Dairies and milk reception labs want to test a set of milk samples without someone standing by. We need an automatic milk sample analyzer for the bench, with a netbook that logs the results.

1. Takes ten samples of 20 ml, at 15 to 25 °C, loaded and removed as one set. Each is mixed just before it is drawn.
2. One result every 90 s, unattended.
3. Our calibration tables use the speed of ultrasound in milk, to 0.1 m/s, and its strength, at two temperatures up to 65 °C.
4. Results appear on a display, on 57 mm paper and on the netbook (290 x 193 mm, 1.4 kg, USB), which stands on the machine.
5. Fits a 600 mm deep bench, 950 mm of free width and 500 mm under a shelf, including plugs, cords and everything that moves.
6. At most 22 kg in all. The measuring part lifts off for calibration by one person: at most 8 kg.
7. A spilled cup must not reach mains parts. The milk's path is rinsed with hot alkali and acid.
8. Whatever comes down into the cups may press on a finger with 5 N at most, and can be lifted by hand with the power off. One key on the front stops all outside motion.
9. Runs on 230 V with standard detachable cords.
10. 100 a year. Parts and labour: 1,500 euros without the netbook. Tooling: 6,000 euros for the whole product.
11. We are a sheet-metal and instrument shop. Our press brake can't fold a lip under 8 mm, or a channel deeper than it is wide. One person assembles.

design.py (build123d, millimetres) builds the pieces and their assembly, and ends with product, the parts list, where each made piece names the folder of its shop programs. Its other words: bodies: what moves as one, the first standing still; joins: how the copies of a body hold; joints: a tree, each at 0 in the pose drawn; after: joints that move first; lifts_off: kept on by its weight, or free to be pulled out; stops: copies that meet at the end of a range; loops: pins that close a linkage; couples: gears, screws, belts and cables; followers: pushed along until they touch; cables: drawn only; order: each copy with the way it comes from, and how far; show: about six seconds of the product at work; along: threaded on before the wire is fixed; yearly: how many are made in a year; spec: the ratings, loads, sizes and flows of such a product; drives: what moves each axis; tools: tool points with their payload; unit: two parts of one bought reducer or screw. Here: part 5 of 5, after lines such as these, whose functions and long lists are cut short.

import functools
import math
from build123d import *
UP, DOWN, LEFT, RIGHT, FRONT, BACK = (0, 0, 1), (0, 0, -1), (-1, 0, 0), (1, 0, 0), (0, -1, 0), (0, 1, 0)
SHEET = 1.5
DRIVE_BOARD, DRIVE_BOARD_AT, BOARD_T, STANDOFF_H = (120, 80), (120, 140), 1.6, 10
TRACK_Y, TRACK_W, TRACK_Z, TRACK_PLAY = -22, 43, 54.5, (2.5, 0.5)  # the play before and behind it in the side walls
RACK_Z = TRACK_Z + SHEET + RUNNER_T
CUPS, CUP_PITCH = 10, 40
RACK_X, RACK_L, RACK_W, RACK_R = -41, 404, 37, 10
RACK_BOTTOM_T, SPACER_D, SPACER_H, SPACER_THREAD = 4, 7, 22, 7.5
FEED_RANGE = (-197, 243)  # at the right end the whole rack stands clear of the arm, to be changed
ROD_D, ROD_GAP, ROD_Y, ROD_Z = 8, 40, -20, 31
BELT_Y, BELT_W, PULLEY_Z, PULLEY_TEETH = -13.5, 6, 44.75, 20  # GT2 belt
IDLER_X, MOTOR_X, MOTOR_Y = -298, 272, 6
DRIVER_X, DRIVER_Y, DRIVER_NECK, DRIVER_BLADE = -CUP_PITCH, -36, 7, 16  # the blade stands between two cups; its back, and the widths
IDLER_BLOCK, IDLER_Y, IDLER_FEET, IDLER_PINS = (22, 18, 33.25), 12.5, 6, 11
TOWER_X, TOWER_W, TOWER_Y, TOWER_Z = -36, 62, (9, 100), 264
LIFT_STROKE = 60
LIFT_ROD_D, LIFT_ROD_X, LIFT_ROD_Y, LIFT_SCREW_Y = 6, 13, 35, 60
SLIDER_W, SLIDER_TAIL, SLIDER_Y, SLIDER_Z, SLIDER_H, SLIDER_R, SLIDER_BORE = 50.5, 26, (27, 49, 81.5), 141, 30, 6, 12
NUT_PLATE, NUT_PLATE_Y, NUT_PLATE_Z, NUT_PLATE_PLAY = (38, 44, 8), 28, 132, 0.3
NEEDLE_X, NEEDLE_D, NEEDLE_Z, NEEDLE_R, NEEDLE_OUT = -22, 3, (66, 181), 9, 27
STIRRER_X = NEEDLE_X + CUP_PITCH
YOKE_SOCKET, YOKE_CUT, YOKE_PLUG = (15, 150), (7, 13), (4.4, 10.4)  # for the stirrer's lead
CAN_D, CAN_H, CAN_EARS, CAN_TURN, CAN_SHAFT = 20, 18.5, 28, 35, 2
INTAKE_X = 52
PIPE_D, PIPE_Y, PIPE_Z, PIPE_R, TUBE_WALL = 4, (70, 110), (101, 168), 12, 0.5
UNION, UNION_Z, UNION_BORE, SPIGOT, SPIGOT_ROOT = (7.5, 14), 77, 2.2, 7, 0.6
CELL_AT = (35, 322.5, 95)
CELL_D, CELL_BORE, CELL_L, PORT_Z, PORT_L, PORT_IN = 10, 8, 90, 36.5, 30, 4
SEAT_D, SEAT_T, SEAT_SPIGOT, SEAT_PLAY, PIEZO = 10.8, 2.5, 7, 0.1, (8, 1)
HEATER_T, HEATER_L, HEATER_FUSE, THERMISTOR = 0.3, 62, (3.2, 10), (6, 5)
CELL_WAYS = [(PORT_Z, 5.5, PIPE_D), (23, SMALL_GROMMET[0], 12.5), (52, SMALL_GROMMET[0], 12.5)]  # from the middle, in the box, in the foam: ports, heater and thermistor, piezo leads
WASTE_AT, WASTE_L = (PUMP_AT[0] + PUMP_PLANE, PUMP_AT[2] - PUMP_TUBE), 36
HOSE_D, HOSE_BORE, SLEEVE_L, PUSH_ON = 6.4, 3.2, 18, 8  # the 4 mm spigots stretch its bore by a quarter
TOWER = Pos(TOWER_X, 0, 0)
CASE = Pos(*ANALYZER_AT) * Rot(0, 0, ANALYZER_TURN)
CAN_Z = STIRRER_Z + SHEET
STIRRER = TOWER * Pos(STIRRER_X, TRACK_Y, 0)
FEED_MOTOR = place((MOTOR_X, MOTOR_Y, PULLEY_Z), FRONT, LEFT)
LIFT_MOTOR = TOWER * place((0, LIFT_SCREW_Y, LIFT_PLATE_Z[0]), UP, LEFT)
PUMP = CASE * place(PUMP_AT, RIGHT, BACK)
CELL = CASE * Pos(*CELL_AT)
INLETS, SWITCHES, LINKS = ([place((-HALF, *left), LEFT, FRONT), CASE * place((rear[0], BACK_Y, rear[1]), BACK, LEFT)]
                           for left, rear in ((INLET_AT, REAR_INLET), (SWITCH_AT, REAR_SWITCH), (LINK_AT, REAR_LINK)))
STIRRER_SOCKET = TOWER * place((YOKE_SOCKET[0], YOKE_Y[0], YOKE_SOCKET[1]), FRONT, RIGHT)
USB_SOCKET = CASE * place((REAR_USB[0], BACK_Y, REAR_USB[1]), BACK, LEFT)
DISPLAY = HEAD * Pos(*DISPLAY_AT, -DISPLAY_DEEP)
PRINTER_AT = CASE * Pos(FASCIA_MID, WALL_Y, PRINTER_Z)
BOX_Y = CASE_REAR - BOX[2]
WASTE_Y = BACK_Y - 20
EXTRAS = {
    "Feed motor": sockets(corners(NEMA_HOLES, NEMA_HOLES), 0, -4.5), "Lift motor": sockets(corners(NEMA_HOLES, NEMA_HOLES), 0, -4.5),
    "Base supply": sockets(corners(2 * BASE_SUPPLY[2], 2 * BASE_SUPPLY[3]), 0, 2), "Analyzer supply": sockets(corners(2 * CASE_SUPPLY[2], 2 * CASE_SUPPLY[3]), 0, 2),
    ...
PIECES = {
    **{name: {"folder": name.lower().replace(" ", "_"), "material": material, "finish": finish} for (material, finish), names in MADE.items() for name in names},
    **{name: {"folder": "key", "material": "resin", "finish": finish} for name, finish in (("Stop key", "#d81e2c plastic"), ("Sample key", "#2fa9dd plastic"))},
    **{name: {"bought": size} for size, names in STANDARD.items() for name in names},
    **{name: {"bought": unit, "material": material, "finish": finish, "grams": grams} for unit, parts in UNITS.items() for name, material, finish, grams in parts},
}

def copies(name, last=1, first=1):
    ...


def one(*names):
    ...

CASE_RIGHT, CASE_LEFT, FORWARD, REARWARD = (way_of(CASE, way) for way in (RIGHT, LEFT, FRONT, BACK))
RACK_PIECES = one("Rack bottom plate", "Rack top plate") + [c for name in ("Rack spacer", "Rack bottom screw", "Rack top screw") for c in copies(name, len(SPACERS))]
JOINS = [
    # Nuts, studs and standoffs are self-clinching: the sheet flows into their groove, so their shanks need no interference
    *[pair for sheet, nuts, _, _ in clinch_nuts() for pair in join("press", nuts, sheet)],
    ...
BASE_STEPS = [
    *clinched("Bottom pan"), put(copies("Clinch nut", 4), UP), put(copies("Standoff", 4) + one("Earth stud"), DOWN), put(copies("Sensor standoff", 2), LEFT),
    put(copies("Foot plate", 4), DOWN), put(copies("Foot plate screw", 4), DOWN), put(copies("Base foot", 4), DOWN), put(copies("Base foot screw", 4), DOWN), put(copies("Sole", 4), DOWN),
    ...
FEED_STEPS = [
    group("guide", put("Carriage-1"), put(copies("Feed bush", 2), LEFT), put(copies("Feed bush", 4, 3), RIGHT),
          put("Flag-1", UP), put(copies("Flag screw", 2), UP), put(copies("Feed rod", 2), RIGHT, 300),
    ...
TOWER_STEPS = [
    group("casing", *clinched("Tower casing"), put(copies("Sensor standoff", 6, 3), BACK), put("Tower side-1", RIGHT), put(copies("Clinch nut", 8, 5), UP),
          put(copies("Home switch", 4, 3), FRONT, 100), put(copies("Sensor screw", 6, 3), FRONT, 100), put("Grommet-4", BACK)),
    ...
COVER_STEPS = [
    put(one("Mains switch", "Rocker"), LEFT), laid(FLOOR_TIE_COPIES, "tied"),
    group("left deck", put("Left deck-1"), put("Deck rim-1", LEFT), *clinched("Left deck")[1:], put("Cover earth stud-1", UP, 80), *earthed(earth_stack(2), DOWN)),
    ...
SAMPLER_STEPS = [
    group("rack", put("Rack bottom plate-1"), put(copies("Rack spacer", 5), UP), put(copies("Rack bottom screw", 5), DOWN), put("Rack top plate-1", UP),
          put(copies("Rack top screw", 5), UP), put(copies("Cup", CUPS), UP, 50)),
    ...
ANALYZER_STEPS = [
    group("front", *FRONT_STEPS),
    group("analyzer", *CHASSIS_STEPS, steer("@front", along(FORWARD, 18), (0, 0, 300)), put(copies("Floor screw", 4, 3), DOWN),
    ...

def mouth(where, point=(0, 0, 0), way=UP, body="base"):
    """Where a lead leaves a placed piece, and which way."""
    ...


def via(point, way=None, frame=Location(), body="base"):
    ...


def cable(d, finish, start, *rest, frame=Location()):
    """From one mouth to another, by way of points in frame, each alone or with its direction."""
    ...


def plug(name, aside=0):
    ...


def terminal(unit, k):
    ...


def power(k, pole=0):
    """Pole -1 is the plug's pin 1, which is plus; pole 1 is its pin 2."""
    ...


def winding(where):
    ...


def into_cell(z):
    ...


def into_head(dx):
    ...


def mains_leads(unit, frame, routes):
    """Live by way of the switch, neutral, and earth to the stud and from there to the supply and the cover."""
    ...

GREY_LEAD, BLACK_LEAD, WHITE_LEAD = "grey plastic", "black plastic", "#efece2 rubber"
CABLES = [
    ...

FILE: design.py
    *[cable(1.4, BLACK_LEAD, mouth(STIRRER * Rot(0, 0, -25), (aside, CAN_D / 2, 147), BACK, "arm"), via((27 + aside, -5, 154), UP, TOWER, "arm"),
            via((21.5, -2.5, 163 + aside), LEFT, TOWER, "arm"), mouth(STIRRER_SOCKET, (-aside, YOKE_CUT[1] / 2, 3.5), BACK, "arm"))
      for aside in (-0.8, 0.8)],  # the motor's own leads, a pair for each winding
    # analyzer
    *mains_leads(1, CASE, [[((-66, 286, 96), UP)], [(-45, 282, 131)], [(-48, 280, 100), (-30, 260, 123)],
                           [((-76, 288, 50), DOWN)], [((-45, 258, 42), UP), ((-38, 264, 98), UP)], [(-55, 245, 36), (-64, 190, 85), (-62, 112, 165)]]),
    *[cable(2.4, colour, terminal(1, k), ((-45, 254, z), LEFT), ((-60 + 2 * pole, 268, 145), UP), power(1, pole), frame=CASE)
      for colour, k, pole, z in (("black plastic", 4, 1, 100), ("red plastic", 5, -1, 90))],
    cable(4, GREY_LEAD, mouth(LINKS[1], (0, 0, -10), DOWN), ((-32, 298, 160), (-0.4, 0, 1)), plug("main link"), frame=CASE),
    cable(4, GREY_LEAD, mouth(USB_SOCKET, (0, 0, -20), DOWN), ((-23, 288, 146), UP), plug("main usb"), frame=CASE),
    cable(4, GREY_LEAD, plug("main pump"), (6, 285, 172), (12, 250, 145), ((18, 202, 84), DOWN), winding(PUMP * Rot(0, 0, 90)), frame=CASE),
    *[cable(1.8, "red plastic", power(2, pole), ((14 + 2 * pole, 282, 145), DOWN), ((22 + pole, 284, 88), DOWN), into_cell(pole - CELL_WAYS[1][0]),
            mouth(CELL, (0, -CELL_D / 2 - HEATER_T, pole - CELL_WAYS[1][0]), FRONT), frame=CASE) for pole in (-1, 1)],
    cable(2, GREY_LEAD, plug("main thermistor"), ((25, 287, 145), DOWN), into_cell(CELL_WAYS[1][0]), mouth(CELL, (0, -CELL_D / 2 - 3, CELL_WAYS[1][0]), FRONT), frame=CASE),

    *[cable(1, colour, plug(name, 2 * dx), *route, via((dx, BOX_Y - CELL_AT[1], s * CELL_WAYS[2][0]), BACK, CELL), via((dx, -7, s * (CELL_WAYS[2][0] + 0.5)), BACK, CELL),
            mouth(CELL, (2 * dx, 1, s * (CELL_L / 2 + SEAT_T)), (0, 0, s)), frame=CASE * Pos(dx, 0, 0))
      for colour, dx in (("black plastic", -0.6), ("red plastic", 0.6))
      for name, s, route in (("main send", -1, [((48, 285, 145), DOWN), ((46, 286, 62), DOWN)]), ("main receive", 1, [((47, 288, 161), (-0.6, 0, -1))]))],
    cable(4, GREY_LEAD, plug("main printer"), (-52, 250, 240), (-48, 150, 120), mouth(PRINTER_AT, (0, 4, 0), BACK), frame=CASE),
    cable(4, GREY_LEAD, plug("main keys"), (-22, 200, 245), into_head(-3), ((-32, 79, 228), (-1, 0, -0.5)), plug("keypad"), frame=CASE),
    cable(4, GREY_LEAD, plug("main display"), (0, 200, 245), into_head(3), ((2, 79, 256), (0.5, 0, 1)), mouth(DISPLAY, (-20, 27.5, -BOARD_T - 6), DOWN), frame=CASE),
]

product = {
    "name": "Automatic milk sample analyzer",
    "yearly": 100,
    "pieces": {name: {**piece, **EXTRAS.get(name, {})} for name, piece in PIECES.items()},
    "bodies": {
        "base": [],
        "carriage": one("Carriage", "Belt clamp", "Flag", "Rack driver") + copies("Feed bush", 4) + copies("Driver screw", 2) + copies("Belt clamp screw", 4) + copies("Flag screw", 2),
        "rack": RACK_PIECES + copies("Cup", CUPS),
        "feed rotor": one("Feed motor shaft", "Pulley") + copies("Pulley screw", 2),
        "idler": one("Idler shaft", "Bearing spacer", "Index disc", "Index disc screw") + copies("Bearing inner ring", 2) + ["Pulley-2"] + copies("Pulley screw", 4, 3),
        "nut": one("Nut plate", "Lead nut") + copies("Lead nut screw", 2),
        "arm": one("Slider", "Lift vane", "Yoke", "Arm block", "Needle", "Needle clamp screw", "Stirrer plate", "Stirrer plate washer", "Stirrer plate screw", "Stirrer motor")
        + one("Stirrer socket", "Stirrer plug", "Lead clip", "Lead clip screw", "Yoke tie") + copies("Lift bush", 4) + copies("Yoke screw", 4) + copies("Flag screw", 4, 3)
        + [c for name in ("Arm screw", "Stirrer motor screw", "Stirrer motor nut") for c in copies(name, 2)],
        "lift rotor": one("Lead screw"),
        "stirrer": one("Stirrer motor shaft", "Stirrer sleeve", "Stirrer sleeve screw", "Stirrer rod", "Stirrer blade"),
        "pump rotor": one("Pump rotor"),
    },
    "joins": JOINS,
    "joints": [
        {"name": "lift", "type": "slide", "on": "base", "moves": "nut", "at": [TOWER_X, LIFT_ROD_Y, NUT_PLATE_Z], "axis": list(UP), "range": [0, LIFT_STROKE]},
        {"name": "arm", "type": "slide", "on": "base", "moves": "arm", "at": [TOWER_X, LIFT_ROD_Y, SLIDER_Z], "axis": list(UP), "range": [0, LIFT_STROKE]},
        {"name": "feed", "type": "slide", "on": "base", "moves": "carriage", "at": [RACK_X, ROD_Y, ROD_Z], "axis": list(RIGHT), "range": list(FEED_RANGE), "after": {"lift": LIFT_STROKE}},
        {"name": "rack", "type": "slide", "on": "base", "moves": "rack", "at": [RACK_X, TRACK_Y, RACK_Z], "axis": list(RIGHT), "range": list(FEED_RANGE), "lifts_off": True},
        {"name": "stir", "type": "hinge", "on": "arm", "moves": "stirrer", "at": [TOWER_X + STIRRER_X, TRACK_Y, CAN_Z], "axis": list(UP)},
        {"name": "pump", "type": "hinge", "on": "base", "moves": "pump rotor", "at": list(PUMP.position), "axis": list(CASE_RIGHT)},
        {"name": "lead screw", "type": "hinge", "on": "base", "moves": "lift rotor", "at": list(LIFT_MOTOR.position), "axis": list(UP)},
        {"name": "feed pulley", "type": "hinge", "on": "base", "moves": "feed rotor", "at": list(FEED_MOTOR.position), "axis": list(FRONT)},
        {"name": "idler pulley", "type": "hinge", "on": "base", "moves": "idler", "at": [IDLER_X, IDLER_Y, PULLEY_Z], "axis": list(FRONT)},
    ],
    "stops": [{"joint": "lift", "at": 0, "between": one("Nut plate", "Stop sleeve")}, {"joint": "arm", "at": LIFT_STROKE, "between": one("Slider", "Lift buffer")},
              {"joint": "feed", "at": FEED_RANGE[0], "between": one("Feed bush", "End buffer")}, {"joint": "feed", "at": FEED_RANGE[1], "between": ["Feed bush-3", "End buffer-3"]}],
    # The arm lies on the nut plate by its weight of 3 N, and stays behind if the needle meets a finger or a rack that isn't down; the low switch then stays lit.
    "followers": [{"joint": "arm", "between": one("Lift bush", "Nut plate"), "toward": -1}],
    "loops": [{"between": ["rack", "carriage"], "at": [RACK_X + DRIVER_X, DRIVER_Y - SHEET / 2, RACK_Z + RACK_BOTTOM_T / 2], "axis": list(UP), "type": "slot", "along": list(BACK)}],
    "couples": [
        {"follows": "lead screw", "drive": "lift", "ratio": -180, "between": one("Lead screw", "Lead nut"), "unit": True},
        {"follows": "feed pulley", "drive": "feed", "ratio": 360 / CUP_PITCH, "between": one("Pulley", "Carriage"), "belt": "Belt-1"},
        {"follows": "idler pulley", "drive": "feed pulley", "between": ["Pulley-2", "Pulley-1"], "belt": "Belt-1"},
    ],
    "drives": [
        {"joint": "feed", "by": one("Feed motor", "Feed motor shaft"), "rated": 10, "peak": 20, "speed": 40},
        {"joint": "lift", "by": one("Lift motor", "Lead screw"), "rated": 30, "peak": 60, "speed": 20},
        {"joint": "stir", "by": one("Stirrer motor", "Stirrer motor shaft"), "rated": 0.002, "peak": 0.003, "speed": 2400},
        {"joint": "pump", "by": one("Pump motor", "Pump rotor"), "rated": 0.13, "peak": 0.26, "speed": 900},
    ],
    "tools": [{"on": "Needle-1", "at": [TOWER_X + NEEDLE_X, TRACK_Y, NEEDLE_Z[0]], "payload_kg": 0.01},
              {"on": "Rack bottom plate-1", "at": [RACK_X, TRACK_Y, RACK_Z + RACK_BOTTOM_T], "payload_kg": 0.3}],
    # Base rail: 230 V, inlet with a fuse of T 1 A, switch, supply of 12 V 4.2 A, red and black pair to the drive board, which has a fuse of 4 A and makes 5 V 0.5 A.
    #   Feed and lift steppers (1.3 A a phase) and stirrer stepper (0.15 A): one DRV8825 each, by four-core leads.
    #   Resistors on the drive board hold the feed's current to 0.65 A and the lift's to 0.33 A, to limit the squeeze on a finger.
    #   Each driver has an enable of its own, and is off between its moves: the lead screw locks itself, and the motor's detent holds the rack.
    #   Index, home, low and high switch: 5 V inputs, by three-core leads. The feed's driver wakes only while the high switch is lit, with the arm up.
    #   The stirrer's lead unplugs at the yoke. The link lead carries RS-232 and the run line. Pan, left deck and track channel have an earth stud each.
    #   The link is wired straight, from pins 1 to 4 of each board's plug to pins 2 to 5 of its DE-9; send and receive change places on the drive board.
    # Analyzer rail: 230 V, inlet with a fuse of T 2 A, switch, supply of 12 V 8.5 A, red and black pair to the main board, which has a fuse of 10 A and makes 5 V 0.5 A.
    #   Pump stepper (1.3 A): a DRV8825, off unless it pumps. Heater (2.5 A): a MOSFET, by the two red leads, with a thermal fuse on its foil. Printer: 12 V 2 A and serial.
    #   Piezo discs: transmit driver, and receiver with a trimmer for its gain, by twisted pairs; a time-to-digital converter on 3.3 V times the echo, and a 16-bit converter reads its crest and the thermistor.
    #   Display and keys: 5 V, by the two leads to the head.
    #   The drivers run only while the main board holds the run line high. The stop key grounds it and cuts the heater; it also falls if the analyzer is off or the link lead is pulled.
    #   There are no brakes, encoders or fans.
    "cables": CABLES,
    "order": BASE_STEPS + FEED_STEPS + TOWER_STEPS + COVER_STEPS + SAMPLER_STEPS + ANALYZER_STEPS,
    "show": [
        {"move": {"lift": LIFT_STROKE}, "seconds": 1}, {"move": {"feed": FEED_RANGE[1]}, "seconds": 1.2},
        {"move": {"feed": FEED_RANGE[1] - CUP_PITCH}, "seconds": 0.5}, {"move": {"lift": 0}, "seconds": 0.7},
        {"move": {"stir": 1440}, "seconds": 0.8, "steady": True}, {"move": {"lift": LIFT_STROKE}, "seconds": 0.7},
        {"move": {"feed": FEED_RANGE[1] - 2 * CUP_PITCH}, "seconds": 0.5}, {"move": {"lift": 0}, "seconds": 0.7},
        {"move": {"stir": 3600, "pump": 720}, "seconds": 1.4, "steady": True},
    ],
    "spec": {
        "grams": 19000,
        "volts": 230, "watts": 130, "hot": {"Heater-1": 75},  # the foil runs 10 K above the milk's 65 C
        # One flow runs from the needle's tip to the milk hose, the other from there to the drain hose, and the milk hose joins the two into one.
        "flows": [{"of": "milk", "in": [TOWER_X + NEEDLE_X, TRACK_Y, NEEDLE_Z[0] + 1], "out": [TOWER_X + NEEDLE_X - NEEDLE_OUT + PUSH_ON + 1, TRACK_Y, NEEDLE_Z[1]], "bore": 1.5},
                  {"of": "milk", "in": list((CASE * Pos(INTAKE_X, PIPE_Y[0], UNION_Z + 1)).position),
                   "out": list((CASE * Pos(WASTE_AT[0], WASTE_Y + WASTE_L - PUSH_ON - 1, WASTE_AT[1])).position), "bore": 2}],
    },
}
